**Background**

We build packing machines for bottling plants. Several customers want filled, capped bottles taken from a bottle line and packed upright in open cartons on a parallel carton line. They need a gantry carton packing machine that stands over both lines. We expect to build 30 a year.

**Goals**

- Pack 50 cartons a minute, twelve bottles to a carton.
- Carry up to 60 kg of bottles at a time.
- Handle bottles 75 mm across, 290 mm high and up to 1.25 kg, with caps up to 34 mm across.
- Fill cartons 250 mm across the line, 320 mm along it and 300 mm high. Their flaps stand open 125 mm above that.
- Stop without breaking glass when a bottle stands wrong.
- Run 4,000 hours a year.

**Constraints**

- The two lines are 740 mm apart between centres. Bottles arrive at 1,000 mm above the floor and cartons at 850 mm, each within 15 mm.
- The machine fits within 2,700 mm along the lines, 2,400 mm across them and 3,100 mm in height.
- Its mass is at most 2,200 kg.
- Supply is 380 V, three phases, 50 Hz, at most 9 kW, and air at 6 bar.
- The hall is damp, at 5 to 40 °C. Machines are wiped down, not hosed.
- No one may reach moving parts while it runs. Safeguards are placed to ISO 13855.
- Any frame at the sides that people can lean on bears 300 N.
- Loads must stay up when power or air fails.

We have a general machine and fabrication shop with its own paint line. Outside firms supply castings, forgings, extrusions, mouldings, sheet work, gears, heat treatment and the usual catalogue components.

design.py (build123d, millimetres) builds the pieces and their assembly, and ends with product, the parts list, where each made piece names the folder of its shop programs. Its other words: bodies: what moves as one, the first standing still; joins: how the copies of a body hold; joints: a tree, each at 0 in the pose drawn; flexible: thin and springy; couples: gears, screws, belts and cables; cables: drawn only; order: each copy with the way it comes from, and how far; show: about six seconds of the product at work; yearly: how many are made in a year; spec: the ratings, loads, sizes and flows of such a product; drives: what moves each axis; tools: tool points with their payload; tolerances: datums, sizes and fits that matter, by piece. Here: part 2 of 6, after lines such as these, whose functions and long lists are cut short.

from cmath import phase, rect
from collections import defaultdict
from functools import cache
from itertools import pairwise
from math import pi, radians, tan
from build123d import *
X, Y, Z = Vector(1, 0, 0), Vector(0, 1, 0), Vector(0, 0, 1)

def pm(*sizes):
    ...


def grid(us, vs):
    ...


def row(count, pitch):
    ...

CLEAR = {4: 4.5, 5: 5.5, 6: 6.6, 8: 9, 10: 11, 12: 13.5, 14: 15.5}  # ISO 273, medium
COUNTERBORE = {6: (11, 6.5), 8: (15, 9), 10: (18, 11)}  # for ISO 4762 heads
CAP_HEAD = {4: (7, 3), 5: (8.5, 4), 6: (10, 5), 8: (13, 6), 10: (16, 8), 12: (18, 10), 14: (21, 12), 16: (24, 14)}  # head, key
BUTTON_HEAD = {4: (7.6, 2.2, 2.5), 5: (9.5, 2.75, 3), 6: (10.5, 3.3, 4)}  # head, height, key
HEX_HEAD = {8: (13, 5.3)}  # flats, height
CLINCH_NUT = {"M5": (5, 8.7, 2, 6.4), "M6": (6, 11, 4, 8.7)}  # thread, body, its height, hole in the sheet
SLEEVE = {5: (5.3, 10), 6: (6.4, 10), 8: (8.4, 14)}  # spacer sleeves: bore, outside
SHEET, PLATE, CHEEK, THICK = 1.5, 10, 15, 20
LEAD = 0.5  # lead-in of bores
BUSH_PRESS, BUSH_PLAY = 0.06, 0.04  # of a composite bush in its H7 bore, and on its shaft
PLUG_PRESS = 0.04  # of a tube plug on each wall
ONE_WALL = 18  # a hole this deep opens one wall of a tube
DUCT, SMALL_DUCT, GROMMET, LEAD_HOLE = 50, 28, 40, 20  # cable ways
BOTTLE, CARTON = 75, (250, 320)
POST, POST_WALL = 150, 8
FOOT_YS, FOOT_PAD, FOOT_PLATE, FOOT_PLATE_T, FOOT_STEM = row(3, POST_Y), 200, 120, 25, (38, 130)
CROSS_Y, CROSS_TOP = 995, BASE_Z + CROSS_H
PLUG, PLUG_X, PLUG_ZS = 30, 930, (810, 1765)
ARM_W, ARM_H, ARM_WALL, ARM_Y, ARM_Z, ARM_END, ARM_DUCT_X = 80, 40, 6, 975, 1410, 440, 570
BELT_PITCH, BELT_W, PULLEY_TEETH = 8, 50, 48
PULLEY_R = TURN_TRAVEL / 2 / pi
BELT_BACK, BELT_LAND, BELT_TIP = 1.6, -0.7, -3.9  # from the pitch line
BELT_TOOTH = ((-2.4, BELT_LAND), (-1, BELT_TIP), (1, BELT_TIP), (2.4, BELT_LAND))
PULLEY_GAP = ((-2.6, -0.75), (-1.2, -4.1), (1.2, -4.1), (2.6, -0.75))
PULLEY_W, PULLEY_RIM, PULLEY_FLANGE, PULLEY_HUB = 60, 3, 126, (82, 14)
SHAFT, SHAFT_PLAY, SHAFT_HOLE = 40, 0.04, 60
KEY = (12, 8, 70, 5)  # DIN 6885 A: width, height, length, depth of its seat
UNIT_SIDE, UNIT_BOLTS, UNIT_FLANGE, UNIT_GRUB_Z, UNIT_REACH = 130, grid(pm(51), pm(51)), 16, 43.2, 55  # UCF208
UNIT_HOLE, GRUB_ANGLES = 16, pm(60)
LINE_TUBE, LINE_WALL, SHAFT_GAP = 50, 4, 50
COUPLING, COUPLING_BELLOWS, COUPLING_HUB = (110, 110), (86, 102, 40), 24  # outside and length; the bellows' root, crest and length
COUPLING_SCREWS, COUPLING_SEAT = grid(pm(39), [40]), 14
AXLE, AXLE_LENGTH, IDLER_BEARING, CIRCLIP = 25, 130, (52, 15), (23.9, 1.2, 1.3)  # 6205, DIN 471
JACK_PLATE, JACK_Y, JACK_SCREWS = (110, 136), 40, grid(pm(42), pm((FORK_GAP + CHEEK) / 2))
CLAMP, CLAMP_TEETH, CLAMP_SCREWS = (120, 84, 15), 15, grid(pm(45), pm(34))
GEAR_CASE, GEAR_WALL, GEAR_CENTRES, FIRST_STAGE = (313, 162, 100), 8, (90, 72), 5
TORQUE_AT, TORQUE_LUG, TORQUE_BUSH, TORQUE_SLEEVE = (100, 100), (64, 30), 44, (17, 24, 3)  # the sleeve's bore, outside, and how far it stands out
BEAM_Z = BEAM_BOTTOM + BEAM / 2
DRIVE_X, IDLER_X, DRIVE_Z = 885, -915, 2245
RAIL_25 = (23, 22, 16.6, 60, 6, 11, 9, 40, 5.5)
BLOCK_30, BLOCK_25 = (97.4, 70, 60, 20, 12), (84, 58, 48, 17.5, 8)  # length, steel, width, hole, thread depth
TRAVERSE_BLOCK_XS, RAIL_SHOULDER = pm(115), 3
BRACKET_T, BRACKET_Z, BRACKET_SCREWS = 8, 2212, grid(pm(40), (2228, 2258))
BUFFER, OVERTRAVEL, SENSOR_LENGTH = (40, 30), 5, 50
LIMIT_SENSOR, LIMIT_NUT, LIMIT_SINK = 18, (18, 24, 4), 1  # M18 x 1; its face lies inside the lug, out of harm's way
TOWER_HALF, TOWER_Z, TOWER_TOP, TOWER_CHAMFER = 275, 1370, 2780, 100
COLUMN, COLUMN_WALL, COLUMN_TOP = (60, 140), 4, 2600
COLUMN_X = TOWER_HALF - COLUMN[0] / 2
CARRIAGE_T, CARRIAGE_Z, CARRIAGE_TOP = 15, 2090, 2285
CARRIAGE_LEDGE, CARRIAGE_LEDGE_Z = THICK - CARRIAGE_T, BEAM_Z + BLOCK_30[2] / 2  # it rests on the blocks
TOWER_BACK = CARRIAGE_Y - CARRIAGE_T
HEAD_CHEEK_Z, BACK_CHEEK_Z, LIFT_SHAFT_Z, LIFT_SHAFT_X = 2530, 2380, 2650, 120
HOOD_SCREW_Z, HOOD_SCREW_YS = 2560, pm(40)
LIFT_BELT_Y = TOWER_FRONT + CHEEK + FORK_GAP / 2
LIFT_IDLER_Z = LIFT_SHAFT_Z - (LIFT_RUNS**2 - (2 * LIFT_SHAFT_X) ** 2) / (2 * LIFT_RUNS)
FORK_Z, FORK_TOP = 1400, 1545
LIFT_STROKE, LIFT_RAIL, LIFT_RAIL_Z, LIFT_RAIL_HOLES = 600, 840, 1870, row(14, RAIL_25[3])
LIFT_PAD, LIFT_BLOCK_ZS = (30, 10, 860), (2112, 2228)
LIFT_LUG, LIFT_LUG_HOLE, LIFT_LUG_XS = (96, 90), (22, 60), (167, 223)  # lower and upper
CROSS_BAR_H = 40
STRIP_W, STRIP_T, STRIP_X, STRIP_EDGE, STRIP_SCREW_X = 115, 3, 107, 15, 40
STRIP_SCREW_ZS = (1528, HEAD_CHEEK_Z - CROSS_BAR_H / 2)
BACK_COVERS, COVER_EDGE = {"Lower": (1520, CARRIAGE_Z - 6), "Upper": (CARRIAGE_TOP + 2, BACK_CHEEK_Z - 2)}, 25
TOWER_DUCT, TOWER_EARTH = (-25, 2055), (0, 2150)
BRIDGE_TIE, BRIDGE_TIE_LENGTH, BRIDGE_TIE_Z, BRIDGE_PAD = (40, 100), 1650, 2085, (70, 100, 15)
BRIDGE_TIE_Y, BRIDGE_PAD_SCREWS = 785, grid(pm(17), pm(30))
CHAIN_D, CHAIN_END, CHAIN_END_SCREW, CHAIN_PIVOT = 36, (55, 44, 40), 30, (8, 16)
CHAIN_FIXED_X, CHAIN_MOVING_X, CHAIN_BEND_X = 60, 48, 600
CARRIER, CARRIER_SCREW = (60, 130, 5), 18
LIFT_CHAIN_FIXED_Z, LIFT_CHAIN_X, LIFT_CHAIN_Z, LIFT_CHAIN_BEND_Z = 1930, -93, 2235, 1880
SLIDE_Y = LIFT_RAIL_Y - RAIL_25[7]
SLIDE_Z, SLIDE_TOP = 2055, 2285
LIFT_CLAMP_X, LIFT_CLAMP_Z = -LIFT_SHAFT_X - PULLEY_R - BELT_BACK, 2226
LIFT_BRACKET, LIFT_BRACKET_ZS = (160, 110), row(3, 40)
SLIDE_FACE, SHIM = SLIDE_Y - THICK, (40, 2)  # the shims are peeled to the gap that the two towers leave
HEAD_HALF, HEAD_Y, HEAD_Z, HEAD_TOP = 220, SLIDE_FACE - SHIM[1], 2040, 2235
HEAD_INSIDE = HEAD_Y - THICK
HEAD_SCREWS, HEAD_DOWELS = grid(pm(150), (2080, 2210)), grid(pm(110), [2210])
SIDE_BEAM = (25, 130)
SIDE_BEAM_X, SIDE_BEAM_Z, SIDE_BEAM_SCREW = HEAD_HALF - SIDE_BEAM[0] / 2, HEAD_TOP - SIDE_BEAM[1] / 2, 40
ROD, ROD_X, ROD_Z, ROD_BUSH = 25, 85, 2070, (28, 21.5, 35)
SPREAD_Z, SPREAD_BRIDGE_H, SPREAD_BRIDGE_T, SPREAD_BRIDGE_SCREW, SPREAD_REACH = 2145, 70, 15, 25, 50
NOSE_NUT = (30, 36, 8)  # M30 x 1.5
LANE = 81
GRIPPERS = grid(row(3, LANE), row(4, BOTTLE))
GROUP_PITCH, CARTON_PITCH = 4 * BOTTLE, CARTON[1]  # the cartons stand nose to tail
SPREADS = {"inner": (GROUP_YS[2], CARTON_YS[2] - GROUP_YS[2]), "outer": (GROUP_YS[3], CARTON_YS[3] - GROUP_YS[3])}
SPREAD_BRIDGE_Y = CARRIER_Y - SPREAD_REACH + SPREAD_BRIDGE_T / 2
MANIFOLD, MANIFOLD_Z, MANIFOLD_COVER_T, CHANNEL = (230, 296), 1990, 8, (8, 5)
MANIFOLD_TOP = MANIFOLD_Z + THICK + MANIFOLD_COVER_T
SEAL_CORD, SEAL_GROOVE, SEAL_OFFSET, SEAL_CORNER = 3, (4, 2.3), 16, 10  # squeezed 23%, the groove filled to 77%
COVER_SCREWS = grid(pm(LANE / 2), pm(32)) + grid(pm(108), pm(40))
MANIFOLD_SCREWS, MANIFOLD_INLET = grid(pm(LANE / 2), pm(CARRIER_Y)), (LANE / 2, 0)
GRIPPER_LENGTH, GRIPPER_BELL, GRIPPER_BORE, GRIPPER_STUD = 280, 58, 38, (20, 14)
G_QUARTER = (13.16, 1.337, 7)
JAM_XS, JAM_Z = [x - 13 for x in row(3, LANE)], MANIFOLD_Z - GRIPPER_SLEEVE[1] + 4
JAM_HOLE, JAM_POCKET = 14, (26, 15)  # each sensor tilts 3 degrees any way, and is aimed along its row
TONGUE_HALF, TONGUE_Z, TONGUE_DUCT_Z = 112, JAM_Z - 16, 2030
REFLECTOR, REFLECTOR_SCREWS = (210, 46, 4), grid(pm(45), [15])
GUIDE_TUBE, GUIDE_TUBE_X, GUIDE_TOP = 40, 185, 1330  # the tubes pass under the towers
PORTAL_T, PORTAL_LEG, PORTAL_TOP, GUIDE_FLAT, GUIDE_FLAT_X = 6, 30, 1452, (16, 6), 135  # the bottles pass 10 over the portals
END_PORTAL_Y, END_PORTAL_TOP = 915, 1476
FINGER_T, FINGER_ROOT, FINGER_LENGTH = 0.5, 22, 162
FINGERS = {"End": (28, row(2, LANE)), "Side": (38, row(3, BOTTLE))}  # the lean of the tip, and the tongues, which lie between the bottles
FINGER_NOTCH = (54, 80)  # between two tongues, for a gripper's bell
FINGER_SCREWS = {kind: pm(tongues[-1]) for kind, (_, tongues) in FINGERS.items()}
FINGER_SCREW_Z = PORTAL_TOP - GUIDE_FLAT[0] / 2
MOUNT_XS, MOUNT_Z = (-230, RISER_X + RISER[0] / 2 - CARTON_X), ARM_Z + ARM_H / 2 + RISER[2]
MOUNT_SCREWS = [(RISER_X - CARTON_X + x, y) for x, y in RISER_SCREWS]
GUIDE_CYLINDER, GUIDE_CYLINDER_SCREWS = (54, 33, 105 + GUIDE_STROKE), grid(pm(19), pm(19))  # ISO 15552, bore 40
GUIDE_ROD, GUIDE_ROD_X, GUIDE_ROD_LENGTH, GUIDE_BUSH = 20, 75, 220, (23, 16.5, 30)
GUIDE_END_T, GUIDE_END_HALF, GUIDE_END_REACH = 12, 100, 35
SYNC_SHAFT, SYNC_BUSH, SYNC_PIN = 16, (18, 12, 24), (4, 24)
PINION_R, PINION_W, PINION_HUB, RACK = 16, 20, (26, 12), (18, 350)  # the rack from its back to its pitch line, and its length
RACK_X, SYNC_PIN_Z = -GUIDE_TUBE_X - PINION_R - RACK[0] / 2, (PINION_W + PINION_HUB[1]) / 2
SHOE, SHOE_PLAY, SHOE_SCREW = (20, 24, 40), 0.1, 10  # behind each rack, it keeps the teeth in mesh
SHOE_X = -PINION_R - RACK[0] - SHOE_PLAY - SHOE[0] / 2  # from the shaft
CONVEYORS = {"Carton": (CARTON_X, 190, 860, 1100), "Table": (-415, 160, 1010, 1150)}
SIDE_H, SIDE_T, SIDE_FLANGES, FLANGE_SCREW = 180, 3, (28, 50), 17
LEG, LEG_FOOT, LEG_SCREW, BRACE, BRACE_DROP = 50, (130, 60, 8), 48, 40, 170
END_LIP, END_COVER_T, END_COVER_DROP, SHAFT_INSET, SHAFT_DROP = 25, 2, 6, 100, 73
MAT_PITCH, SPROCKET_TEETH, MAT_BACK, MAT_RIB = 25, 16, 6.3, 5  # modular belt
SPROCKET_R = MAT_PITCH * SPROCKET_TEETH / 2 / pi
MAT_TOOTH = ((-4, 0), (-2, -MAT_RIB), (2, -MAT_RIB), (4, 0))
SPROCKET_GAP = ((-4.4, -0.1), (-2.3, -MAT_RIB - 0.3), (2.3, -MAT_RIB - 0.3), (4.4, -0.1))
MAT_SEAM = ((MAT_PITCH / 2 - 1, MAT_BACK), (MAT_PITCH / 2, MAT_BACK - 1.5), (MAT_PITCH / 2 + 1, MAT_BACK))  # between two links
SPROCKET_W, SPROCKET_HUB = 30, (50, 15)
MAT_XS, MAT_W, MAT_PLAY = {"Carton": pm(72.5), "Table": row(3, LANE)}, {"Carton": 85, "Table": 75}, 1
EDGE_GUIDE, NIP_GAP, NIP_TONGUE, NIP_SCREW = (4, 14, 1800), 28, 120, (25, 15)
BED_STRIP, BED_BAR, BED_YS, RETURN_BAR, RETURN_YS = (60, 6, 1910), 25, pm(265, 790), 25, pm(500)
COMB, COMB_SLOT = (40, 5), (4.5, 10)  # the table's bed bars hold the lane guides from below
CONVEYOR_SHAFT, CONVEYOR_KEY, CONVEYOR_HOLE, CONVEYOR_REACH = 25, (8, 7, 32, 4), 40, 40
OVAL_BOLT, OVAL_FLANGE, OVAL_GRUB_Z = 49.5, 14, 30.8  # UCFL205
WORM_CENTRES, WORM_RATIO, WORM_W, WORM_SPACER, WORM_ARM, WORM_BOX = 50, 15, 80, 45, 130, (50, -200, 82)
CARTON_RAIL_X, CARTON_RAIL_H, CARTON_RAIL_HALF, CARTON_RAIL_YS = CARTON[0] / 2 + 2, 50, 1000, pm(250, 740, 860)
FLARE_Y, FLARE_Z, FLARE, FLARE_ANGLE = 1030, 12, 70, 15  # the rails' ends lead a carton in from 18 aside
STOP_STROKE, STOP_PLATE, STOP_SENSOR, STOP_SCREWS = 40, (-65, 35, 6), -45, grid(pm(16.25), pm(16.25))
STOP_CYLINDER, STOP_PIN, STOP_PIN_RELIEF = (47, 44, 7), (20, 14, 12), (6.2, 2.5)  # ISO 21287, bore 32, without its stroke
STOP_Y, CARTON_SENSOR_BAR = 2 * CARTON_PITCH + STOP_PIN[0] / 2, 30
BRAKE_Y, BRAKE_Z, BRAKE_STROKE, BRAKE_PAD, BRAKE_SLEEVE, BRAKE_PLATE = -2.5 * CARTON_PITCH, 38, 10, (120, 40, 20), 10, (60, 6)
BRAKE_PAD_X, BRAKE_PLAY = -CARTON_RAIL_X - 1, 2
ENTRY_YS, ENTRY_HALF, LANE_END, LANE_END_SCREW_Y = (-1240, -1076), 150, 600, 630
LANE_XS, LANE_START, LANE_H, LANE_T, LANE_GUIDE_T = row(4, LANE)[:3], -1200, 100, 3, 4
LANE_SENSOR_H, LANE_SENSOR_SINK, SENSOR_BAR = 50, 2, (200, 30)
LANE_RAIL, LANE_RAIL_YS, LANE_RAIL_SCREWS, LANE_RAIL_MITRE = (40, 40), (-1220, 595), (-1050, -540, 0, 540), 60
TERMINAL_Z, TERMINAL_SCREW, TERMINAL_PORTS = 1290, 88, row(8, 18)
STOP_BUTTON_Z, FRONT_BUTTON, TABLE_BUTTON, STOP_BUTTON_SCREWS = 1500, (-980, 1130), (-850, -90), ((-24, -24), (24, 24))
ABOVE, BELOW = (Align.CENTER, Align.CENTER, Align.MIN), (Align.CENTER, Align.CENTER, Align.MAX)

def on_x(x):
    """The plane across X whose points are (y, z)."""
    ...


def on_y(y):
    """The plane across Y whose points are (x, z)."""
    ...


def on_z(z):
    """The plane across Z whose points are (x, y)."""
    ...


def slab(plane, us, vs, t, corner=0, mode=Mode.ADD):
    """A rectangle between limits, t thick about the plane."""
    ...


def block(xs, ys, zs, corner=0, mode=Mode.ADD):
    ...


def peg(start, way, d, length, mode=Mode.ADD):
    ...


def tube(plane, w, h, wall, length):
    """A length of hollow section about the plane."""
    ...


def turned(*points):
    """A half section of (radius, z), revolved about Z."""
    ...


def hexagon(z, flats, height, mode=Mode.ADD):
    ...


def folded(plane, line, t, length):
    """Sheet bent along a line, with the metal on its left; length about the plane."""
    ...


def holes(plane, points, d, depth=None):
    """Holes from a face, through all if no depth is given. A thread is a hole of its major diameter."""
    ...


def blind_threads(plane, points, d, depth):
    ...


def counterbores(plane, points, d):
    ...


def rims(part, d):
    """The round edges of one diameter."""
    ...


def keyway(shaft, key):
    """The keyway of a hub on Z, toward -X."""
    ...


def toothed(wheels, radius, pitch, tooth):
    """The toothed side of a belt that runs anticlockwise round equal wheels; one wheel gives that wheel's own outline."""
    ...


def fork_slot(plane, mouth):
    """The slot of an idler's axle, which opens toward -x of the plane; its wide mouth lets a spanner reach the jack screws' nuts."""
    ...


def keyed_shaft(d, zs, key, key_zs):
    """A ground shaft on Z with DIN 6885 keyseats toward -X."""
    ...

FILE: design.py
# --------------------------------------------------------------------------------------------------------------- towers
# Columns, carriages, strips and covers have their heights from the floor.
def cover_screw_zs(cover):
    bottom, top = BACK_COVERS[cover]
    return bottom + COVER_EDGE, top - COVER_EDGE


@cache
def make_column():
    with BuildPart() as column:
        tube(on_z((TOWER_Z + COLUMN_TOP) / 2), *COLUMN, COLUMN_WALL, COLUMN_TOP - TOWER_Z)
        holes(on_y(COLUMN[1] / 2), [(0, z) for cover in BACK_COVERS for z in cover_screw_zs(cover)], 4, ONE_WALL)
        holes(Plane.YZ, grid(HOOD_SCREW_YS, [HOOD_SCREW_Z]), 4)  # both walls, so that one column serves left and right
    return column.part


@cache
def make_lift_rail_pad():
    """The rail's seat is at y = 0; the shoulder sets the rail straight."""
    width, t, length = LIFT_PAD
    with BuildPart() as pad:
        block(pm(width / 2), (-RAIL_SHOULDER, t), pm(length / 2))
        block((-width, RAIL_25[0] / 2), (-RAIL_SHOULDER, 0), pm(length), mode=Mode.SUBTRACT)
        holes(Plane.XZ, grid([0], LIFT_RAIL_HOLES), RAIL_25[4])
    return pad.part


CARRIAGE_SCREWS = [(x + dx, BEAM_Z + dz) for x in TRAVERSE_BLOCK_XS for dx, dz in grid(pm(BLOCK_30[3]), pm(BLOCK_30[3]))]


@cache
def make_carriage():
    """The blocks' seat and the ledge over it are milled on the welded tower, parallel to the lift rails' seats."""
    seat = CARRIAGE_T / 2
    with BuildPart() as plate:
        block(pm(TOWER_HALF), (-seat, seat + CARRIAGE_LEDGE), (CARRIAGE_Z, CARRIAGE_TOP))
        block(pm(TOWER_HALF), (seat, THICK), (CARRIAGE_Z, CARRIAGE_LEDGE_Z), mode=Mode.SUBTRACT)
        holes(Plane.XZ, CARRIAGE_SCREWS, CLEAR[8])
        holes(Plane.XZ, BRACKET_SCREWS, 8)
        holes(Plane.XZ, [TOWER_EARTH], 6)
        blind_threads(on_z(CARRIAGE_Z), [(CHAIN_MOVING_X + dx, 0) for dx in pm(CARRIER_SCREW)], 6, 13)
    return plate.part


# Section of (x, z) from the middle of the tower at the height of the lift shaft
HOOD_HALF = ((TOWER_HALF - TOWER_CHAMFER, TOWER_TOP), (TOWER_HALF, TOWER_TOP - TOWER_CHAMFER), (TOWER_HALF, HEAD_CHEEK_Z))
HOOD_LINE = [(-x, z - LIFT_SHAFT_Z) for x, z in HOOD_HALF[::-1]] + [(x, z - LIFT_SHAFT_Z) for x, z in HOOD_HALF]


@cache
def make_head_cheek(back):
    """About the middle of the tower, at the height of the lift shaft."""
    bottom = (BACK_CHEEK_Z if back else HEAD_CHEEK_Z) - LIFT_SHAFT_Z
    with BuildPart() as plate:
        with BuildSketch(Plane.XZ) as outline:
            Polygon((-TOWER_HALF, bottom), (TOWER_HALF, bottom), *HOOD_LINE[-2:0:-1], align=None)
            fillet(outline.vertices().sort_by(Axis.Y)[2:], 5)
        extrude(amount=CHEEK / 2, both=True)
        holes(Plane.XZ, grid(pm(LIFT_SHAFT_X), [0]), SHAFT_HOLE)
        holes(Plane.XZ, [(x + dx, dz) for x in pm(LIFT_SHAFT_X) for dx, dz in UNIT_BOLTS], 14)
    return plate.part


@cache
def make_hood():
    with BuildPart() as hood:
        folded(Plane.XZ, HOOD_LINE, SHEET, COLUMN[1] + 2 * CHEEK)
        holes(Plane.YZ, grid(HOOD_SCREW_YS, [HOOD_SCREW_Z - LIFT_SHAFT_Z]), CLEAR[5])
    return hood.part


STRIP_SCREW_XS = [x + dx for x in pm(STRIP_X) for dx in pm(STRIP_SCREW_X)]
TOWER_INSIDE = TOWER_HALF - COLUMN[0]


@cache
def make_fork_plate():
    """About the middle of the tower, at the height of the idler."""
    with BuildPart() as plate:
        slab(Plane.XZ, pm(TOWER_INSIDE), (FORK_Z - LIFT_IDLER_Z, FORK_TOP - LIFT_IDLER_Z), CHEEK)
        fork_slot(Plane((-LIFT_SHAFT_X, 0, 0), Z, Y), LIFT_IDLER_Z - FORK_Z)
        blind_threads(on_z(FORK_Z - LIFT_IDLER_Z), [(dx - LIFT_SHAFT_X, 0) for dx in pm(JACK_SCREWS[-1][0])], 5, 12)
        holes(Plane.XZ, grid(STRIP_SCREW_XS, [STRIP_SCREW_ZS[0] - LIFT_IDLER_Z]), 5)
    return plate.part


@cache
def make_tower_cross_bar():
    with BuildPart() as bar:
        slab(Plane.XZ, pm(TOWER_INSIDE), pm(CROSS_BAR_H / 2), PLATE)
        holes(Plane.XZ, grid(STRIP_SCREW_XS, [0]), 5)
    return bar.part


@cache
def make_lift_stop_lug():
    across, out = LIFT_LUG_HOLE
    with BuildPart() as lug:
        slab(Plane.XY, pm(LIFT_LUG[0] / 2), (-LIFT_LUG[1], 0), CHEEK)
        fillet(lug.edges().filter_by(Axis.Z).group_by(Axis.Y)[0], 10)
        holes(Plane.XY, [(across, -out)], 8)
        holes(Plane.XY, [(-across, -out)], LIMIT_SENSOR)
    return lug.part


@cache
def make_front_strip(chain):
    with BuildPart() as strip:
        slab(Plane.XZ, pm(STRIP_W / 2), (STRIP_SCREW_ZS[0] - STRIP_EDGE, STRIP_SCREW_ZS[1] + STRIP_EDGE), STRIP_T, 3)
        holes(Plane.XZ, grid(pm(STRIP_SCREW_X), STRIP_SCREW_ZS), CLEAR[6])
        if chain:
            holes(Plane.XZ, grid(pm(CHAIN_END_SCREW), [LIFT_CHAIN_FIXED_Z]), CLINCH_NUT["M5"][3])
    return strip.part


@cache
def make_back_cover(cover, duct=False):
    with BuildPart() as sheet:
        slab(Plane.XZ, pm(TOWER_HALF - 2 * COLUMN_WALL), BACK_COVERS[cover], SHEET, 3)
        holes(Plane.XZ, grid(pm(COLUMN_X), cover_screw_zs(cover)), CLEAR[5])
        if duct:
            holes(Plane.XZ, [TOWER_DUCT], GROMMET)
    return sheet.part


@cache
def make_bridge_pad():
    with BuildPart() as pad:
        slab(Plane.YZ, pm(BRIDGE_PAD[0] / 2), pm(BRIDGE_PAD[1] / 2), BRIDGE_PAD[2], 5)
        holes(Plane.YZ, BRIDGE_PAD_SCREWS, 10)
    return pad.part


BRIDGE_TIE_SCREWS = [(y + dy, z) for y in pm(BRIDGE_TIE_Y) for dy, z in BRIDGE_PAD_SCREWS]


@cache
def make_bridge_tie():
    with BuildPart() as tie:
        tube(Plane.XZ, *BRIDGE_TIE, COLUMN_WALL, BRIDGE_TIE_LENGTH)
        holes(on_x(BRIDGE_TIE[0] / 2), BRIDGE_TIE_SCREWS, 12, ONE_WALL)
        holes(on_x(-BRIDGE_TIE[0] / 2), BRIDGE_TIE_SCREWS, COUNTERBORE[10][0], ONE_WALL)
    return tie.part


@cache
def make_chain_carrier():
    """y is from the back of the tower."""
    with BuildPart() as plate:
        slab(Plane.XY, pm(CARRIER[0] / 2), (-3, CARRIER[1]), CARRIER[2], 3)
        holes(Plane.XY, grid(pm(CARRIER_SCREW), [CARRIAGE_T / 2]), CLEAR[6])
        holes(Plane.XY, [(0, ARM_Y - TOWER_BACK + dy) for dy in pm(CHAIN_END_SCREW)], 5)
    return plate.part


# ------------------------------------------------------------------------------------------------------ slides and head
# Plates across the head have their heights from the floor.
SLIDE_BLOCK_SCREWS = [(x + dx, z + dz) for x, z in grid(pm(COLUMN_X), LIFT_BLOCK_ZS) for dx, dz in grid(pm(BLOCK_25[3]), pm(BLOCK_25[3]))]
LIFT_BRACKET_X = LIFT_CLAMP_X - THICK / 2


@cache
def make_lift_slide():
    face = on_y(-THICK / 2)
    with BuildPart() as slide:
        slab(Plane.XZ, pm(TOWER_HALF), (SLIDE_Z, SLIDE_TOP), THICK, 5)
        counterbores(face, SLIDE_BLOCK_SCREWS, 6)
        counterbores(face, grid(pm(LIFT_BRACKET_X), [LIFT_CLAMP_Z + dz for dz in LIFT_BRACKET_ZS]), 8)  # one slide for both ends
        holes(face, HEAD_SCREWS, 10)
        holes(face, HEAD_DOWELS, 10)
        holes(face, [(LIFT_CHAIN_X + dx, LIFT_CHAIN_Z) for dx in pm(CHAIN_END_SCREW)], 5)
    return slide.part


@cache
def make_lift_belt_bracket():
    """y is from the back of the slide."""
    with BuildPart() as bracket:
        slab(Plane.YZ, (0, LIFT_BRACKET[0]), pm(LIFT_BRACKET[1] / 2), THICK)
        holes(Plane.YZ, [(LIFT_BELT_Y - SLIDE_Y + y, z) for z, y in CLAMP_SCREWS], 6)
        blind_threads(on_y(0), grid([0], LIFT_BRACKET_ZS), 8, 22)
    return bracket.part


HEAD_END_SCREWS = grid(pm(SIDE_BEAM_X), [SIDE_BEAM_Z + dz for dz in pm(SIDE_BEAM_SCREW)]) + grid(pm(ROD_X), [ROD_Z])
SPREAD_SCREW_ZS = [SPREAD_Z + dz for dz in pm(SPREAD_BRIDGE_SCREW)]
HEAD_BAR_YS = [0, *pm(*[y + SPREAD_BRIDGE_Y for y, _ in SPREADS.values()])]
HEAD_BAR_HALF, HEAD_BAR_TOP = HEAD_HALF - SIDE_BEAM[0], SPREAD_Z + SPREAD_BRIDGE_H / 2


@cache
def make_head_end():
    """Its tongue carries the jam beams' sensors at the front and their reflector at the rear."""
    with BuildPart() as plate:
        with BuildSketch(Plane.XZ) as outline:
            with Locations((0, HEAD_TOP)):
                Rectangle(2 * HEAD_HALF, HEAD_TOP - SLIDE_Z, align=(Align.CENTER, Align.MAX))
                Rectangle(2 * TONGUE_HALF, HEAD_TOP - TONGUE_Z, align=(Align.CENTER, Align.MAX))
            fillet(outline.vertices(), 3)
        extrude(amount=THICK / 2, both=True)
        counterbores(on_y(THICK / 2), HEAD_END_SCREWS, 10)
        holes(Plane.XZ, HEAD_SCREWS, CLEAR[10])
        holes(Plane.XZ, HEAD_DOWELS, 10)
        holes(Plane.XZ, grid(JAM_XS, [JAM_Z]), JAM_HOLE)
        holes(on_y(-THICK / 2), grid(JAM_XS, [JAM_Z]), *JAM_POCKET)  # for a sensor's front nut and washer
        holes(Plane.XZ, [(0, TONGUE_DUCT_Z)], LEAD_HOLE)
        blind_threads(on_y(-THICK / 2), [(x, TONGUE_Z + REFLECTOR[1] / 2 + z) for x, z in REFLECTOR_SCREWS], 4, 10)
    return plate.part


@cache
def make_side_beam():
    with BuildPart() as beam:
        slab(Plane.YZ, pm(HEAD_INSIDE), pm(SIDE_BEAM[1] / 2), SIDE_BEAM[0])
        holes(Plane.YZ, grid(HEAD_BAR_YS, [z - SIDE_BEAM_Z for z in SPREAD_SCREW_ZS]), CLEAR[8])
        for y in pm(HEAD_INSIDE):
            blind_threads(on_y(y), grid([0], pm(SIDE_BEAM_SCREW)), 10, 24)
    return beam.part


def head_bar(bottom, t):
    slab(Plane.XZ, pm(HEAD_BAR_HALF), (bottom, HEAD_BAR_TOP), t)
    for x in pm(HEAD_BAR_HALF):
        blind_threads(on_x(x), grid([0], SPREAD_SCREW_ZS), 8, 18)


@cache
def make_centre_bar():
    with BuildPart() as bar:
        head_bar(HEAD_Z, THICK)
        holes(Plane.XZ, grid(pm(ROD_X), [ROD_Z]), ROD)
        chamfer(rims(bar, ROD).group_by(Axis.Y)[-1], LEAD)
        blind_threads(on_z(HEAD_BAR_TOP), grid(pm(TERMINAL_SCREW), [0]), 6, 15)
    return bar.part


@cache
def make_cylinder_bridge():
    with BuildPart() as bar:
        head_bar(HEAD_BAR_TOP - SPREAD_BRIDGE_H, SPREAD_BRIDGE_T)
        holes(Plane.XZ, [(0, SPREAD_Z)], NOSE_NUT[0] + 1)  # the cylinder finds its place before its nut is tightened
    return bar.part


@cache
def make_carrier(driven):
    """Hangs a group from the rods; z is from the rods."""
    half, bottom, top, horn = MANIFOLD[0] / 2, MANIFOLD_TOP - ROD_Z, 30, SPREAD_Z - ROD_Z
    with BuildPart() as carrier:
        with BuildSketch(Plane.XZ) as outline:
            with Locations((0, (top + bottom) / 2)):
                Rectangle(2 * half, top - bottom)
            if driven:
                Rectangle(50, horn + 20, align=(Align.CENTER, Align.MIN))
            fillet(outline.vertices().sort_by(Axis.Y)[2:], 12)
        extrude(amount=THICK / 2, both=True)
        holes(Plane.XZ, grid(pm(ROD_X), [0]), ROD_BUSH[0])
        chamfer(rims(carrier, ROD_BUSH[0]).group_by(Axis.Y)[-1], LEAD)
        blind_threads(on_z(bottom), grid(pm(LANE / 2), [0]), 8, 18)
        if driven:
            holes(Plane.XZ, [(0, horn)], 10)  # M10 x 1.25, for the piston rod
    return carrier.part


def group_plate(t, cover_holes):
    slab(Plane.XY, pm(MANIFOLD[0] / 2), pm(MANIFOLD[1] / 2), t, 8)
    holes(Plane.XY, MANIFOLD_SCREWS, CLEAR[8])
    holes(Plane.XY, COVER_SCREWS, cover_holes)


@cache
def around_channels(reach, corner=0):
    """All that lies within reach of the air channels' middle lines: one along each lane, and one across."""
    with BuildSketch() as area:
        with GridLocations(LANE, 0, 3, 1):
            SlotCenterToCenter(3 * BOTTLE, 2 * reach, rotation=90)
        SlotCenterToCenter(2 * LANE, 2 * reach)
        if corner:
            fillet(area.vertices().filter_by(lambda point: abs(point.X) < LANE and abs(point.Y) < BOTTLE), corner)
    return area.sketch


@cache
def make_manifold():
    top, (groove, groove_depth) = on_z(THICK / 2), SEAL_GROOVE
    outside, inside = [around_channels(SEAL_OFFSET - side, SEAL_CORNER + side) for side in pm(groove / 2)]
    with BuildPart() as plate:
        group_plate(THICK, 5)
        extrude(top * around_channels(CHANNEL[0] / 2), -CHANNEL[1], mode=Mode.SUBTRACT)
        extrude(top * (outside - inside), -groove_depth, mode=Mode.SUBTRACT)  # for the O-ring; all screws lie outside it
        holes(Plane.XY, GRIPPERS, GRIPPER_STUD[0])  # M20 x 1.5
    return plate.part


@cache
def make_manifold_cover():
    with BuildPart() as cover:
        group_plate(MANIFOLD_COVER_T, CLEAR[5])
        holes(Plane.XY, [MANIFOLD_INLET], G_QUARTER[0])  # G1/4
    return cover.part


# --------------------------------------------------------------------------------------------------------- carton guide
@cache
def make_guide_mount():
    with BuildPart() as mount:
        slab(Plane.XY, MOUNT_XS, pm(ARM_W / 2), THICK)
        holes(Plane.XY, [(0, 0)], 36)
        holes(Plane.XY, GUIDE_CYLINDER_SCREWS, CLEAR[6])
        holes(Plane.XY, MOUNT_SCREWS, CLEAR[8])  # wide, to set the mount to its rods
        holes(Plane.XY, [(RACK_X, 0)], 12)  # wide, for the rack to find its place between pinion and shoe
        holes(Plane.XY, grid(pm(GUIDE_ROD_X), [0]), GUIDE_BUSH[0])
        chamfer(rims(mount, GUIDE_BUSH[0]).group_by(Axis.Z)[-1], LEAD)
    return mount.part


@cache
def make_guide_tube(half):
    with BuildPart() as side:
        tube(Plane.XZ, GUIDE_TUBE, GUIDE_TUBE, 2, 2 * half)
    return side.part


@cache
def make_sync_bearing_plate():
    with BuildPart() as plate:
        slab(Plane.XZ, (SHOE_X - SHOE[0] / 2, GUIDE_TUBE / 2), pm(GUIDE_TUBE / 2), GUIDE_END_T, 4)
        holes(Plane.XZ, [(0, 0)], SYNC_BUSH[0])
        holes(Plane.XZ, grid([SHOE_X], pm(SHOE_SCREW)), 5)
    return plate.part


@cache
def make_rack_shoe():
    with BuildPart() as shoe:
        Box(*SHOE)
        holes(Plane.XZ, grid([0], pm(SHOE_SCREW)), 6)  # wide, to set the backlash
    return shoe.part


@cache
def make_sync_shaft():
    with BuildPart() as shaft:
        Cylinder(SYNC_SHAFT / 2, 2 * (ARM_Y + PINION_HUB[1] + PINION_W))
        holes(on_x(0), grid([0], pm(ARM_Y + SYNC_PIN_Z)), SYNC_PIN[0])
    return shaft.part


@cache
def make_guide_end():
    """y is from the piston rod."""
    with BuildPart() as plate:
        slab(Plane.XY, pm(GUIDE_END_HALF), (END_PORTAL_Y + PLATE / 2 - ARM_Y, GUIDE_END_REACH), GUIDE_END_T)
        fillet(plate.edges().filter_by(Axis.Z).group_by(Axis.Y)[-1], 10)
        holes(Plane.XY, [(0, 0)], 12)  # M12 x 1.25, for the piston rod
        holes(Plane.XY, grid(pm(GUIDE_ROD_X), [0]), CLEAR[10])
    return plate.part


def portal(top, t):
    """Stands on both tubes and bridges the open flaps; heights are from the floor."""
    with BuildSketch(Plane.XZ) as outline:
        with Locations((0, GUIDE_TOP)):
            Rectangle(2 * GUIDE_TUBE_X + PORTAL_LEG, top - GUIDE_TOP, align=(Align.CENTER, Align.MIN))
            Rectangle(2 * GUIDE_TUBE_X - PORTAL_LEG, PORTAL_TOP - GUIDE_FLAT[0] - GUIDE_TOP, align=(Align.CENTER, Align.MIN), mode=Mode.SUBTRACT)
        fillet(outline.vertices().sort_by(Axis.Y)[4:], 15)
    extrude(outline.sketch, t / 2, both=True)


@cache
def make_guide_portal():
    with BuildPart() as plate:
        portal(PORTAL_TOP, PORTAL_T)
        holes(Plane.XZ, grid(FINGER_SCREWS["End"], [FINGER_SCREW_Z]), CLEAR[4])
    return plate.part


@cache
def make_end_portal():
    with BuildPart() as plate:
        portal(END_PORTAL_TOP, PLATE)
    return plate.part


@cache
def make_guide_flat():
    with BuildPart() as flat:
        slab(Plane.YZ, pm((CARTON_PITCH - PORTAL_T) / 2), pm(GUIDE_FLAT[0] / 2), GUIDE_FLAT[1])
        holes(Plane.YZ, grid(FINGER_SCREWS["Side"], [0]), CLEAR[4])
    return flat.part


def finger_notches(kind):
    return [sum(pair) / 2 for pair in pairwise(FINGERS[kind][1])]


def finger_line(kind):
    return (0, 0), (0, -FINGER_ROOT), (FINGERS[kind][0], -FINGER_LENGTH)


@cache
def make_finger(kind):
    """A leaf that leans into the carton, spreads its flap on the way down, and gives way to the bottles."""
    tongues, (notch, depth), (_, knee, tip) = FINGERS[kind][1], FINGER_NOTCH, [Vector(x, 0, z) for x, z in finger_line(kind)]
    with BuildPart() as leaf:
        folded(Plane.XZ, finger_line(kind), FINGER_T, len(tongues) * (tongues[1] - tongues[0]) - notch)
        with BuildSketch(Plane(tip, tip - knee, Y.cross(tip - knee))) as notches:
            with Locations(*grid([0], finger_notches(kind))):
                SlotOverall(2 * depth, notch)
        extrude(notches.sketch, 2 * FINGER_T, both=True, mode=Mode.SUBTRACT)
        holes(Plane.YZ, grid(FINGER_SCREWS[kind], [FINGER_SCREW_Z - PORTAL_TOP]), CLEAR[4])
    return leaf.part


# ------------------------------------------------------------------------------------------------------------ conveyors
# Section of (x, z) from the side's outer face and top
SIDE_LINE = ((-SIDE_FLANGES[1], -SIDE_H), (0, -SIDE_H), (0, 0), (-SIDE_FLANGES[0], 0))
FLANGE_YS = {"Carton": CARTON_RAIL_YS, "Table": sorted({*pm(LANE_END_SCREW_Y, *LANE_RAIL_SCREWS)})}


def shaft_y(conveyor):
    return CONVEYORS[conveyor][3] - SHAFT_INSET


def between_sides(conveyor):
    return 2 * (CONVEYORS[conveyor][1] - SIDE_T)


def bed_z(conveyor):
    """The underside of the bed's strips."""
    return CONVEYORS[conveyor][2] - SHAFT_DROP + SPROCKET_R - MAT_RIB - BED_STRIP[1]


@cache
def make_conveyor_side(conveyor):
    y = shaft_y(conveyor)
    with BuildPart() as side:
        folded(Plane.XZ, SIDE_LINE, SIDE_T, 2 * CONVEYORS[conveyor][3])
        holes(on_x(0), grid(pm(y), [-SHAFT_DROP]), CONVEYOR_HOLE)
        holes(on_x(0), grid(pm(y - OVAL_BOLT, y + OVAL_BOLT), [-SHAFT_DROP]), CLEAR[14])
        holes(on_x(0), grid(pm(y - WORM_ARM), [-SHAFT_DROP]), CLEAR[10])
        holes(on_z(0), grid([-FLANGE_SCREW], FLANGE_YS[conveyor]), CLINCH_NUT["M6"][3], 2 * SIDE_T)
        if conveyor == "Table":
            holes(on_x(0), [(dy - TABLE_BUTTON[0], TABLE_BUTTON[1] + dz) for dy, dz in STOP_BUTTON_SCREWS], CLINCH_NUT["M5"][3])
    return side.part


END_COVER_LINE = ((END_LIP, -END_COVER_DROP), (0, -END_COVER_DROP), (0, -SIDE_H))


def nip_screws(conveyor):
    """From the middle of the conveyor's end."""
    return grid(pm(CONVEYORS[conveyor][1] - NIP_SCREW[0]), [NIP_SCREW[1]])


@cache
def make_end_cover(conveyor):
    with BuildPart() as cover:
        folded(Plane.YZ, END_COVER_LINE, END_COVER_T, 2 * CONVEYORS[conveyor][1])
        holes(Plane.XY, nip_screws(conveyor), CLEAR[5])
    return cover.part


@cache
def make_nip_plate(conveyor):
    """Closes the wedge between belts and end cover to 3 mm; its tongues cover the sprockets' sides. y is from the conveyor's end."""
    half, tip = CONVEYORS[conveyor][1] - 10, -SHAFT_INSET - NIP_TONGUE
    belts = [(x, MAT_W[conveyor]) for x in MAT_XS[conveyor]] if conveyor == "Carton" else [(0, 2 * LANE + MAT_W[conveyor])]
    with BuildPart() as plate:
        slab(Plane.XY, pm(half), (tip, END_LIP), END_COVER_T, 3)
        for x, width in belts:
            slab(Plane.XY, [x + dx for dx in pm(width / 2 + 2)], (2 * tip, NIP_GAP - SHAFT_INSET), END_COVER_T, 3, Mode.SUBTRACT)
        holes(Plane.XY, nip_screws(conveyor), CLEAR[5])
    return plate.part


@cache
def make_bed_bar():
    with BuildPart() as bar:
        tube(Plane.YZ, BED_BAR, BED_BAR, 2, between_sides("Carton"))
        holes(on_z(-BED_BAR / 2), [(0, 0)], 4, ONE_WALL)  # vent for welding
    return bar.part


@cache
def make_bed_comb():
    """The lane guides stand in its slots."""
    (height, t), (slot, depth) = COMB, COMB_SLOT
    with BuildPart() as comb:
        slab(Plane.XZ, pm(between_sides("Table") / 2), (-height, 0), t)
        for x in LANE_XS:
            slab(Plane.XZ, [x + dx for dx in pm(slot / 2)], (-depth, 0), t, mode=Mode.SUBTRACT)
    return comb.part


@cache
def make_return_bar(conveyor):
    with BuildPart() as bar:
        Cylinder(RETURN_BAR / 2, between_sides(conveyor))
    return bar.part


@cache
def make_bed_strip():
    """The belt's ribs run up its bevelled ends."""
    width, t, length = BED_STRIP
    with BuildPart() as strip:
        with BuildSketch(Plane.YZ):
            Trapezoid(length + t, t, 45)
        extrude(amount=width / 2, both=True)
    return strip.part


@cache
def make_edge_guide():
    with BuildPart() as guide:
        Box(EDGE_GUIDE[0], EDGE_GUIDE[2], EDGE_GUIDE[1], align=ABOVE)
    return guide.part


LEG_Z = CROSS_TOP + LEG_FOOT[2]


@cache
def make_leg(conveyor):
    length = CONVEYORS[conveyor][2] - SIDE_H - LEG_Z
    with BuildPart() as leg:
        tube(on_z(length / 2), LEG, LEG, 3, length)
    return leg.part


@cache
def make_leg_foot():
    with BuildPart() as foot:
        slab(Plane.XY, pm(LEG_FOOT[0] / 2), pm(LEG_FOOT[1] / 2), LEG_FOOT[2], 5)
        holes(Plane.XY, grid(pm(LEG_SCREW), [0]), 12)
        holes(Plane.XY, [(0, 0)], 10)  # vents the leg
    return foot.part


@cache
def make_leg_brace(conveyor):
    with BuildPart() as brace:
        tube(Plane.YZ, BRACE, BRACE, 2, 2 * (CONVEYORS[conveyor][1] - LEG))
        holes(on_z(-BRACE / 2), [(0, 0)], 4, ONE_WALL)  # vent for welding
    return brace.part


def worm_z(conveyor):
    """From the middle of the conveyor to the middle of its gearmotor."""
    return CONVEYORS[conveyor][1] + WORM_SPACER + WORM_W / 2


@cache
def make_conveyor_shaft(conveyor, driven):
    end = CONVEYORS[conveyor][1] + CONVEYOR_REACH
    if driven:
        return keyed_shaft(CONVEYOR_SHAFT, (-end, worm_z(conveyor) + WORM_W / 2), CONVEYOR_KEY, [*MAT_XS[conveyor], worm_z(conveyor)])
    return keyed_shaft(CONVEYOR_SHAFT, pm(end), CONVEYOR_KEY, MAT_XS[conveyor])


@cache
def make_torque_spacer():
    with BuildPart() as spacer:
        turned((5.5, 0), (11.5, 0), (12, LEAD), (12, WORM_SPACER - LEAD), (11.5, WORM_SPACER), (5.5, WORM_SPACER))
    return spacer.part


# Section of (x, z) from the middle of the carton conveyor and its top
CARTON_RAIL_LINE = ((CARTON_RAIL_X, CARTON_RAIL_H), (CARTON_RAIL_X, 0), (CONVEYORS["Carton"][1], 0))


# Section of (x, y) of the rail's upright at its rear end
FLARE_TIP = Vector(CARTON_RAIL_X, FLARE_Y) + Vector(0, FLARE).rotate(Axis.Z, -FLARE_ANGLE)
FLARE_LINE = ((FLARE_TIP.X, FLARE_TIP.Y), (CARTON_RAIL_X, FLARE_Y), (CARTON_RAIL_X, CARTON_RAIL_HALF))
BRAKE_NOTCH = [-BRAKE_Y + dy for dy in pm(BRAKE_PAD[0] / 2 + BRAKE_PLAY)], (BRAKE_Z - BRAKE_PAD[1] / 2 - BRAKE_PLAY, CARTON_RAIL_H)


@cache
def make_carton_rail(notched):
    """Drawn for the right side; the left one has a notch, which keeps the brake's pad from turning."""
    with BuildPart() as rail:
        folded(on_z((FLARE_Z + CARTON_RAIL_H) / 2), FLARE_LINE, SIDE_T, CARTON_RAIL_H - FLARE_Z)
        mirror(about=Plane.XZ)
        folded(Plane.XZ, CARTON_RAIL_LINE, SIDE_T, 2 * CARTON_RAIL_HALF)
        holes(Plane.XY, grid([CONVEYORS["Carton"][1] - FLANGE_SCREW], CARTON_RAIL_YS), 8)
        if notched:
            slab(on_x(CARTON_RAIL_X), *BRAKE_NOTCH, 2 * SIDE_T, mode=Mode.SUBTRACT)
    return rail.part


@cache
def make_brake_plate():
    """About the cylinder's axis; it stands on the rail's foot."""
    width, t = BRAKE_PLATE
    with BuildPart() as plate:
        slab(Plane.YZ, pm(width / 2), (SIDE_T - BRAKE_Z, width / 2), t)
        fillet(plate.edges().filter_by(Axis.X).group_by(Axis.Z)[-1], 5)
        holes(Plane.YZ, [(0, 0)], SLEEVE[8][1] + 2)
        holes(Plane.YZ, STOP_SCREWS, CLEAR[6])
    return plate.part


@cache
def make_brake_pad():
    with BuildPart() as pad:
        Box(*BRAKE_PAD, align=BELOW)
        counterbores(Plane.XY, [(0, 0)], 8)
    return pad.part


@cache
def make_carton_sensor_bar():
    with BuildPart() as bar:
        slab(Plane.XY, pm(between_sides("Carton") / 2), pm(CARTON_SENSOR_BAR / 2), STOP_PLATE[2])
        holes(Plane.XY, [(0, 0)], 12)  # M12 x 1
    return bar.part


@cache
def make_stop_plate():
    with BuildPart() as plate:
        slab(Plane.XY, pm(between_sides("Carton") / 2), STOP_PLATE[:2], STOP_PLATE[2])
        holes(Plane.XY, [(0, 0)], STOP_PIN[0] + 2)
        holes(Plane.XY, STOP_SCREWS, CLEAR[6])
        holes(Plane.XY, [(0, STOP_SENSOR)], 12)
    return plate.part


@cache
def make_stop_pin():
    (d, height, stud), (root, relief) = STOP_PIN, STOP_PIN_RELIEF
    with BuildPart() as pin:
        turned((0, -stud), (3, -stud), (4, 1 - stud), (4, -relief), (root / 2, -relief), (root / 2, 0), (d / 2, 0), (d / 2, height - 2),
               (d / 2 - 2, height), (0, height))
        holes(on_x(0), [(0, height / 2)], 4)  # for a tommy bar
    return pin.part


TABLE_HALF = CONVEYORS["Table"][1]
TABLE_SCREW_XS = pm(TABLE_HALF - FLANGE_SCREW)

@cache
def make_entry_plate():
    """It lies level with the belts, under the sides' flanges."""
    with BuildPart() as plate:
        slab(Plane.XY, pm(ENTRY_HALF), ENTRY_YS, LANE_T, 5)
    return plate.part


@cache
def make_lane_guide():
    """z is from the top of the table. It reaches down between the belts into the combs."""
    foot, top = bed_z("Table") - COMB_SLOT[1] - CONVEYORS["Table"][2], LANE_H + LANE_T
    with BuildPart() as guide:
        with BuildSketch(Plane.YZ) as outline:
            Polygon((LANE_START, -SIDE_T), (ENTRY_YS[1], -SIDE_T), (ENTRY_YS[1], foot), (LANE_END, foot), (LANE_END, top),
                    (LANE_START + LANE_H, top), (LANE_START, LANE_H / 4), align=None)
            fillet(outline.vertices().filter_by(lambda corner: corner.X < 0 < corner.Y), 10)
        extrude(amount=LANE_GUIDE_T / 2, both=True)
    return guide.part


END_STOP_LINE = ((0, LANE_H + LANE_T), (0, 0), (50, 0))


@cache
def make_end_stop():
    with BuildPart() as stop:
        folded(Plane.YZ, END_STOP_LINE, LANE_T, 2 * TABLE_HALF)
        holes(Plane.XY, grid(TABLE_SCREW_XS, [LANE_END_SCREW_Y - LANE_END]), 8)
        holes(Plane.XZ, grid(row(3, LANE), [LANE_SENSOR_H]), CLEAR[12])
    return stop.part


@cache
def make_sensor_bar():
    with BuildPart() as bar:
        slab(Plane.XZ, pm(SENSOR_BAR[0] / 2), pm(SENSOR_BAR[1] / 2), PLATE)
        holes(Plane.XZ, grid(row(3, LANE), [0]), 12)  # M12 x 1
    return bar.part


@cache
def make_lane_rail():
    """x is from the middle of the table. It walls the third lane from the entry plate on; its mitred nose leads the bottles in."""
    (width, height), (nose, end) = LANE_RAIL, LANE_RAIL_YS
    inside, lead = TABLE_HALF - width, width / 2 * tan(radians(LANE_RAIL_MITRE))
    with BuildPart() as rail:
        with BuildSketch():
            Polygon((inside, nose + lead), (TABLE_HALF, nose - lead), (TABLE_HALF, end), (inside, end), align=None)
        extrude(amount=height)
        holes(Plane.XY, grid(TABLE_SCREW_XS[1:], LANE_RAIL_SCREWS), SLEEVE[6][1] + 3)  # wide, for the rail to grow in the warm
    return rail.part


# ------------------------------------------------------------------------------------------------------ bought: fasteners
def shank(d, length):
    turned((0, 0), (0, -length), (d / 2 - 0.6, -length), (d / 2, 0.6 - length), (d / 2, 0))


@cache
def make_cap_screw(d, length):
    head, key = CAP_HEAD[d]
    with BuildPart() as screw:
        shank(d, length)
        Cylinder(head / 2, d, align=ABOVE)
        hexagon(d, key, -d / 2, Mode.SUBTRACT)
    return screw.part


@cache
def make_button_screw(d, length):
    head, height, key = BUTTON_HEAD[d]
    with BuildPart() as screw:
        shank(d, length)
        turned((0, 0), (head / 2, 0), (head / 2, 0.15 * height), (0.45 * head, 0.4 * height), (0.25 * head, height), (0, height))
        hexagon(height, key, -height / 2, Mode.SUBTRACT)
    return screw.part


@cache
def make_hex_screw(d, length):
    with BuildPart() as screw:
        shank(d, length)
        hexagon(0, *HEX_HEAD[d])
    return screw.part


@cache
def make_set_screw(d, length):
    with BuildPart() as screw:
        shank(d, length)
        hexagon(0, d / 2, -0.39 * length, Mode.SUBTRACT)
    return screw.part


@cache
def make_nut(d, flats, height):
    with BuildPart() as nut:
        hexagon(0, flats, height)
        holes(Plane.XY, [(0, 0)], d)
    return nut.part


@cache
def make_lock_nut(d, flats, height, top):
    with BuildPart() as nut:
        hexagon(0, flats, height)
        turned((0, height), (0.47 * flats, height), (0.4 * flats, top), (0, top))
        holes(Plane.XY, [(0, 0)], d)
    return nut.part


@cache
def make_clinch_nut(d, body, height, hole):
    with BuildPart() as nut:
        turned((d / 2, -0.9), (hole / 2, -0.9), (hole / 2, 0), (body / 2, 0), (body / 2, height), (d / 2, height))
    return nut.part


@cache
def make_spring_pin():
    d, length = SYNC_PIN
    with BuildPart() as pin:
        Cylinder(d / 2, length, align=BELOW)
        chamfer(rims(pin, d), 0.75, 0.4)
        holes(Plane.XY, [(0, 0)], d - 1.6)
        block(pm(0.24), (-d, 0), pm(length), mode=Mode.SUBTRACT)
    return pin.part


@cache
def make_dowel(length):
    with BuildPart() as dowel:
        Cylinder(5, length, align=ABOVE)
        chamfer(rims(dowel, 10), 1)
    return dowel.part


@cache
def make_key(size):
    width, height, length, _ = size
    with BuildPart() as key:
        with BuildSketch():
            SlotOverall(length, width)
        extrude(amount=height)
    return key.part


@cache
def make_circlip():
    groove, t, _ = CIRCLIP
    with BuildPart() as clip:
        with BuildSketch():
            with Locations((0, 0.6)):
                Circle(groove / 2 + 2.4)
            with Locations((0, -groove / 2 - 1)):
                RectangleRounded(12, 6.4, 1)
            Circle(groove / 2, mode=Mode.SUBTRACT)
            Rectangle(4.2, groove, align=(Align.CENTER, Align.MAX), mode=Mode.SUBTRACT)
        extrude(amount=t)
        holes(Plane.XY, grid(pm(4), [-groove / 2 - 2]), 2)
    return clip.part


@cache
def make_ring(bore, outside, zs):
    with BuildPart() as ring:
        turned((bore / 2, zs[0]), (outside / 2, zs[0]), (outside / 2, zs[1]), (bore / 2, zs[1]))
    return ring.part


def make_washer(bore, outside, t):
    return make_ring(bore, outside, (0, t))


@cache
def make_shim():
    """Its slot opens toward -X."""
    side, t = SHIM
    with BuildPart() as shim:
        block(pm(side / 2), pm(side / 2), (0, t), 3)
        block((-side, 0), pm(CLEAR[10] / 2), (0, t), mode=Mode.SUBTRACT)
        holes(Plane.XY, [(0, 0)], CLEAR[10])
    return shim.part


@cache
def make_bush(bore, outside, length, flange, top=1.5):
    """A flanged sleeve; the flange seats at z = 0."""
    r = outside / 2
    with BuildPart() as bush:
        turned((bore / 2, top - length), (r - LEAD, top - length), (r, top + 1 - length), (r, 0), (flange / 2, 0), (flange / 2, top), (bore / 2, top))
    return bush.part


def make_composite_bush(shaft, bore, length, flange):
    return make_bush(shaft + BUSH_PLAY, bore + BUSH_PRESS, length, flange, (bore - shaft) / 2)


@cache
def make_manifold_seal():
    """An O-ring, as it lies in its groove before the cover squeezes it."""
    line = around_channels(SEAL_OFFSET, SEAL_CORNER).wire()
    with BuildPart() as seal:
        with BuildSketch(Plane(line @ 0, z_dir=line % 0)):
            Circle(SEAL_CORD / 2)
        sweep(path=line)
    return seal.part


@cache
def make_hole_plug():
    """Four fingers snap behind the post's wall."""
    r, deep = PLUG / 2 - 0.05, POST_WALL + 5
    with BuildPart() as plug:
        turned((0, 0), (r - 1.35, 0), (r - 1.35, -deep), (r - 0.5, -deep), (r + 0.5, -POST_WALL), (r, -POST_WALL), (r, 0), (17.5, 0), (17, 1.5), (0, 1.5))
        block(pm(PLUG), pm(1.3), (-deep, -1), mode=Mode.SUBTRACT)
        block(pm(1.3), pm(PLUG), (-deep, -1), mode=Mode.SUBTRACT)
    return plug.part


@cache
def make_tube_plug(w, h, wall):
    with BuildPart() as plug:
        block(pm(w / 2), pm(h / 2), (0, 4), 2 * wall)
        block(pm(w / 2 - wall + PLUG_PRESS), pm(h / 2 - wall + PLUG_PRESS), (-14, 0), wall + PLUG_PRESS)
        block(pm(w / 2 - wall - 2), pm(h / 2 - wall - 2), (-14, 0), mode=Mode.SUBTRACT)
    return plug.part


@cache
def make_foot():
    r = FOOT_PAD / 2
    with BuildPart() as foot:
        turned((0, 6), (r - 4, 6), (r - 4, 0), (r, 0), (r, 12), (r - 8, 16), (30, 22), (20, 28), (12, 28), (12, FOOT_STEM[1]), (0, FOOT_STEM[1]))
        hexagon(28, 30, FOOT_STEM[0] - 28)
    return foot.part


@cache
def make_buffer():
    with BuildPart() as buffer:
        shank(8, PLATE)
        Cylinder(BUFFER[0] / 2, BUFFER[1], align=ABOVE)
        fillet(rims(buffer, BUFFER[0]).sort_by(Axis.Z)[-1], 4)
    return buffer.part


# ------------------------------------------------------------------------------------------------- bought: guides, bearings
def rail_section(rail, play=0):
    width, height, waist = rail[:3]
    half = [(width / 2, 0), (width / 2, 0.25 * height), (waist / 2, 0.4 * height), (waist / 2, 0.55 * height),
            (width / 2, 0.7 * height), (width / 2, height + play)]
    with BuildSketch(Plane.YZ) as section:
        Polygon(*[(y + play, z) for y, z in half], *[(-y - play, z) for y, z in half[::-1]], align=None)
    return section.sketch


@cache
def make_rail(rail, length, count):
    _, height, _, pitch, screw, head, sink, _, _ = rail
    with BuildPart() as bar:
        extrude(rail_section(rail), length / 2, both=True)
        holes(on_z(height), grid(row(count, pitch), [0]), screw + 1)
        holes(on_z(height), grid(row(count, pitch), [0]), head, sink)
    return bar.part


@cache
def make_rail_block(rail, size):
    length, steel, width, hole, depth = size
    top, gap = rail[7:]
    with BuildPart() as runner:
        block(pm(steel / 2), pm(width / 2), (gap, top))
        block(pm(length / 2), pm(width / 2 - 1), (gap, top - 1))  # end caps and wipers
        extrude(rail_section(rail, 0.04), length, both=True, mode=Mode.SUBTRACT)
        holes(on_z(top), grid(pm(hole), pm(hole)), rail[4], depth)
    return runner.part


def insert_seat(ring, track, z):
    holes(Plane.XY, [(0, 0)], ring + 0.1)
    peg((0, 0, z - 5.05), Z, track + 0.1, 10.1, Mode.SUBTRACT)


def insert_ring(bore, ring, track, z, top, grub, grub_z):
    """The inner ring of an insert bearing, with its ball track."""
    with BuildPart() as inner:
        turned((bore / 2, 2), (ring / 2, 2), (ring / 2, z - 5), (track / 2, z - 5), (track / 2, z + 5), (ring / 2, z + 5),
               (ring / 2, top), (bore / 2, top))
        for angle in GRUB_ANGLES:
            peg((0, 0, grub_z), X.rotate(Axis.Z, angle), grub, ring, Mode.SUBTRACT)
    return inner.part


@cache
def make_square_unit():
    with BuildPart() as housing:
        block(pm(UNIT_SIDE / 2), pm(UNIT_SIDE / 2), (0, UNIT_FLANGE), 14)
        turned((0, 0), (50, 0), (50, UNIT_FLANGE), (48, 36), (40, 36), (40, 32), (0, 32))
        insert_seat(51.8, 66, 21)
        holes(Plane.XY, UNIT_BOLTS, UNIT_HOLE)
    return housing.part


@cache
def make_square_unit_ring():
    return insert_ring(SHAFT, 51.8, 66, 21, 51.2, 8, UNIT_GRUB_Z)


@cache
def make_oval_unit():
    with BuildPart() as housing:
        with BuildSketch():
            Polygon((31.5, -12.5), (31.5, 12.5), (14.4, OVAL_BOLT + 5.7), (-14.4, OVAL_BOLT + 5.7),
                    (-31.5, 12.5), (-31.5, -12.5), (-14.4, -OVAL_BOLT - 5.7), (14.4, -OVAL_BOLT - 5.7), align=None)
            with Locations(*grid([0], pm(OVAL_BOLT))):
                Circle(15.5)
        extrude(amount=OVAL_FLANGE)
        turned((0, 0), (34, 0), (34, OVAL_FLANGE), (32, 27), (26, 27), (26, 24), (0, 24))
        insert_seat(33.7, 43, 16)
        holes(Plane.XY, grid([0], pm(OVAL_BOLT)), UNIT_HOLE)
    return housing.part


@cache
def make_oval_unit_ring():
    return insert_ring(CONVEYOR_SHAFT, 33.7, 43, 16, 35.8, 6, OVAL_GRUB_Z)


@cache
def make_ground_rod(d, length, tapped_ends):
    with BuildPart() as rod:
        Cylinder(d / 2 - 0.01, length, align=ABOVE)
        chamfer(rims(rod, d - 0.02), LEAD)
        for z in (0, length)[:tapped_ends]:
            holes(on_z(z), [(0, 0)], 10, 25)
    return rod.part


# --------------------------------------------------------------------------------------------------------- bought: drives
def gear_blank(radius, pitch, gap, width):
    """A belt wheel on Z with a gap toward +X."""
    with BuildSketch() as outline:
        Polygon(*toothed([(0, 0)], radius, pitch, gap), align=None)
    extrude(outline.sketch, width / 2, both=True)


@cache
def make_pulley():
    half, (hub, reach) = PULLEY_W / 2, PULLEY_HUB
    with BuildPart() as pulley:
        gear_blank(PULLEY_R, BELT_PITCH, PULLEY_GAP, PULLEY_W - 2 * PULLEY_RIM)
        for z in (-half, half - PULLEY_RIM):
            peg((0, 0, z), Z, PULLEY_FLANGE, PULLEY_RIM)
        peg((0, 0, half), Z, hub, reach)
        holes(Plane.XY, [(0, 0)], SHAFT)
        chamfer(rims(pulley, SHAFT), 1)
        keyway(SHAFT, KEY)
        peg((0, 0, half + reach / 2), X, 8, hub, Mode.SUBTRACT)
    return pulley.part


def belt(plane, back, teeth, width):
    """back and teeth are its outer and inner outline."""
    side = Face(back, [Wire.make_polygon(teeth)])
    with BuildPart() as loop:
        extrude(plane.offset(-width / 2) * side, width, dir=plane.z_dir, clean=False)
    return loop.part


def timing_belt(wheels):
    with BuildSketch() as outside:
        if len(wheels) == 2:
            with Locations((wheels[0][0] / 2 + wheels[1][0] / 2, 0)):
                SlotCenterToCenter(wheels[0][0] - wheels[1][0], 2 * (PULLEY_R + BELT_BACK))
        else:
            Polygon(*wheels, align=None)
            offset(amount=PULLEY_R + BELT_BACK)
    return belt(Plane.XZ, outside.wire(), toothed(wheels, PULLEY_R, BELT_PITCH, BELT_TOOTH), BELT_W)


@cache
def make_traverse_belt():
    return timing_belt([(0, 0), (IDLER_X - DRIVE_X, 0)])


@cache
def make_lift_belt():
    return timing_belt([(LIFT_SHAFT_X, 0), (-LIFT_SHAFT_X, 0), (-LIFT_SHAFT_X, LIFT_IDLER_Z - LIFT_SHAFT_Z)])


@cache
def make_modular_belt(conveyor):
    """Hinged links, closed by a pin. The return run sags between its bars and takes up the slack; drawn as one taut band"""
    back, ribs = [toothed(grid(pm(-shaft_y(conveyor)), [0]), SPROCKET_R, MAT_PITCH, side) for side in (MAT_SEAM, MAT_TOOTH)]
    return belt(Plane.YZ, Wire.make_polygon(back), ribs, MAT_W[conveyor])


@cache
def make_sprocket():
    hub, reach = SPROCKET_HUB
    with BuildPart() as sprocket:
        gear_blank(SPROCKET_R, MAT_PITCH, SPROCKET_GAP, SPROCKET_W)
        peg((0, 0, SPROCKET_W / 2), Z, hub, reach)
        holes(Plane.XY, [(0, 0)], CONVEYOR_SHAFT)
        keyway(CONVEYOR_SHAFT, CONVEYOR_KEY)
        peg((0, 0, (SPROCKET_W + reach) / 2), X, 6, hub, Mode.SUBTRACT)
    return sprocket.part


@cache
def make_pinion():
    """Its hub is drilled together with the shaft. The teeth are drawn as their pitch circle"""
    with BuildPart() as pinion:
        Cylinder(PINION_R - 0.1, PINION_W)
        peg((0, 0, PINION_W / 2), Z, *PINION_HUB)
        holes(Plane.XY, [(0, 0)], SYNC_SHAFT + 0.02)
        holes(on_x(0), [(0, SYNC_PIN_Z)], SYNC_PIN[0])
    return pinion.part


@cache
def make_rack():
    """It hangs from z = 0. The teeth are drawn as their pitch line"""
    with BuildPart() as rack:
        Box(RACK[0], PINION_W, RACK[1], align=BELOW)
        holes(Plane.XY, [(0, 0)], 10, 20)
    return rack.part


COUPLING_BORES = {-1: SHAFT - SHAFT_PLAY, 1: LINE_TUBE}


@cache
def make_coupling():
    """A steel bellows between two split hubs, along Y with the tube's side toward +Y. The hubs are split at z = 0."""
    (d, length), (root, crest, reach) = COUPLING, COUPLING_BELLOWS
    with BuildPart() as body:
        peg((0, -length / 2, 0), Y, d, length)
        chamfer(rims(body, d), 2)
        slab(Plane.XZ, pm(d), pm(d), reach, mode=Mode.SUBTRACT)
        peg((0, -reach / 2, 0), Y, root, reach)
        for y in row(4, reach / 4):  # the folds are drawn as square ribs
            peg((0, y - 2.5, 0), Y, crest, 5)
        holes(Plane.XZ, [(0, 0)], root - 4, reach / 2)
        holes(Plane.XZ, [(0, 0)], LINE_TUBE + 2, COUPLING_HUB)
        for side, bore in COUPLING_BORES.items():
            peg((0, 0, 0), Y * side, bore, length, Mode.SUBTRACT)
            block(pm(d), (side * COUPLING_HUB, side * length), (-1, d), mode=Mode.SUBTRACT)
            holes(Plane.XY, [(x, side * y) for x, y in COUPLING_SCREWS], 12)
    return body.part


@cache
def make_coupling_cap(side):
    d, length = COUPLING
    screws = [(x, side * y) for x, y in COUPLING_SCREWS]
    with BuildPart() as cap:
        peg((0, side * (COUPLING_HUB + 0.5), 0), Y * side, d, length / 2 - COUPLING_HUB - 0.5)
        chamfer(rims(cap, d), 2)
        holes(Plane.XZ, [(0, 0)], COUPLING_BORES[side])
        block(pm(d), pm(length), (-d, 1), mode=Mode.SUBTRACT)
        holes(Plane.XY, screws, CLEAR[12])
        holes(on_z(d), screws, 20, d - COUPLING_SEAT)
    return cap.part


TORQUE_BUSH_ZS = -GEAR_CASE[2] / 2, TORQUE_LUG[1] - GEAR_CASE[2] / 2
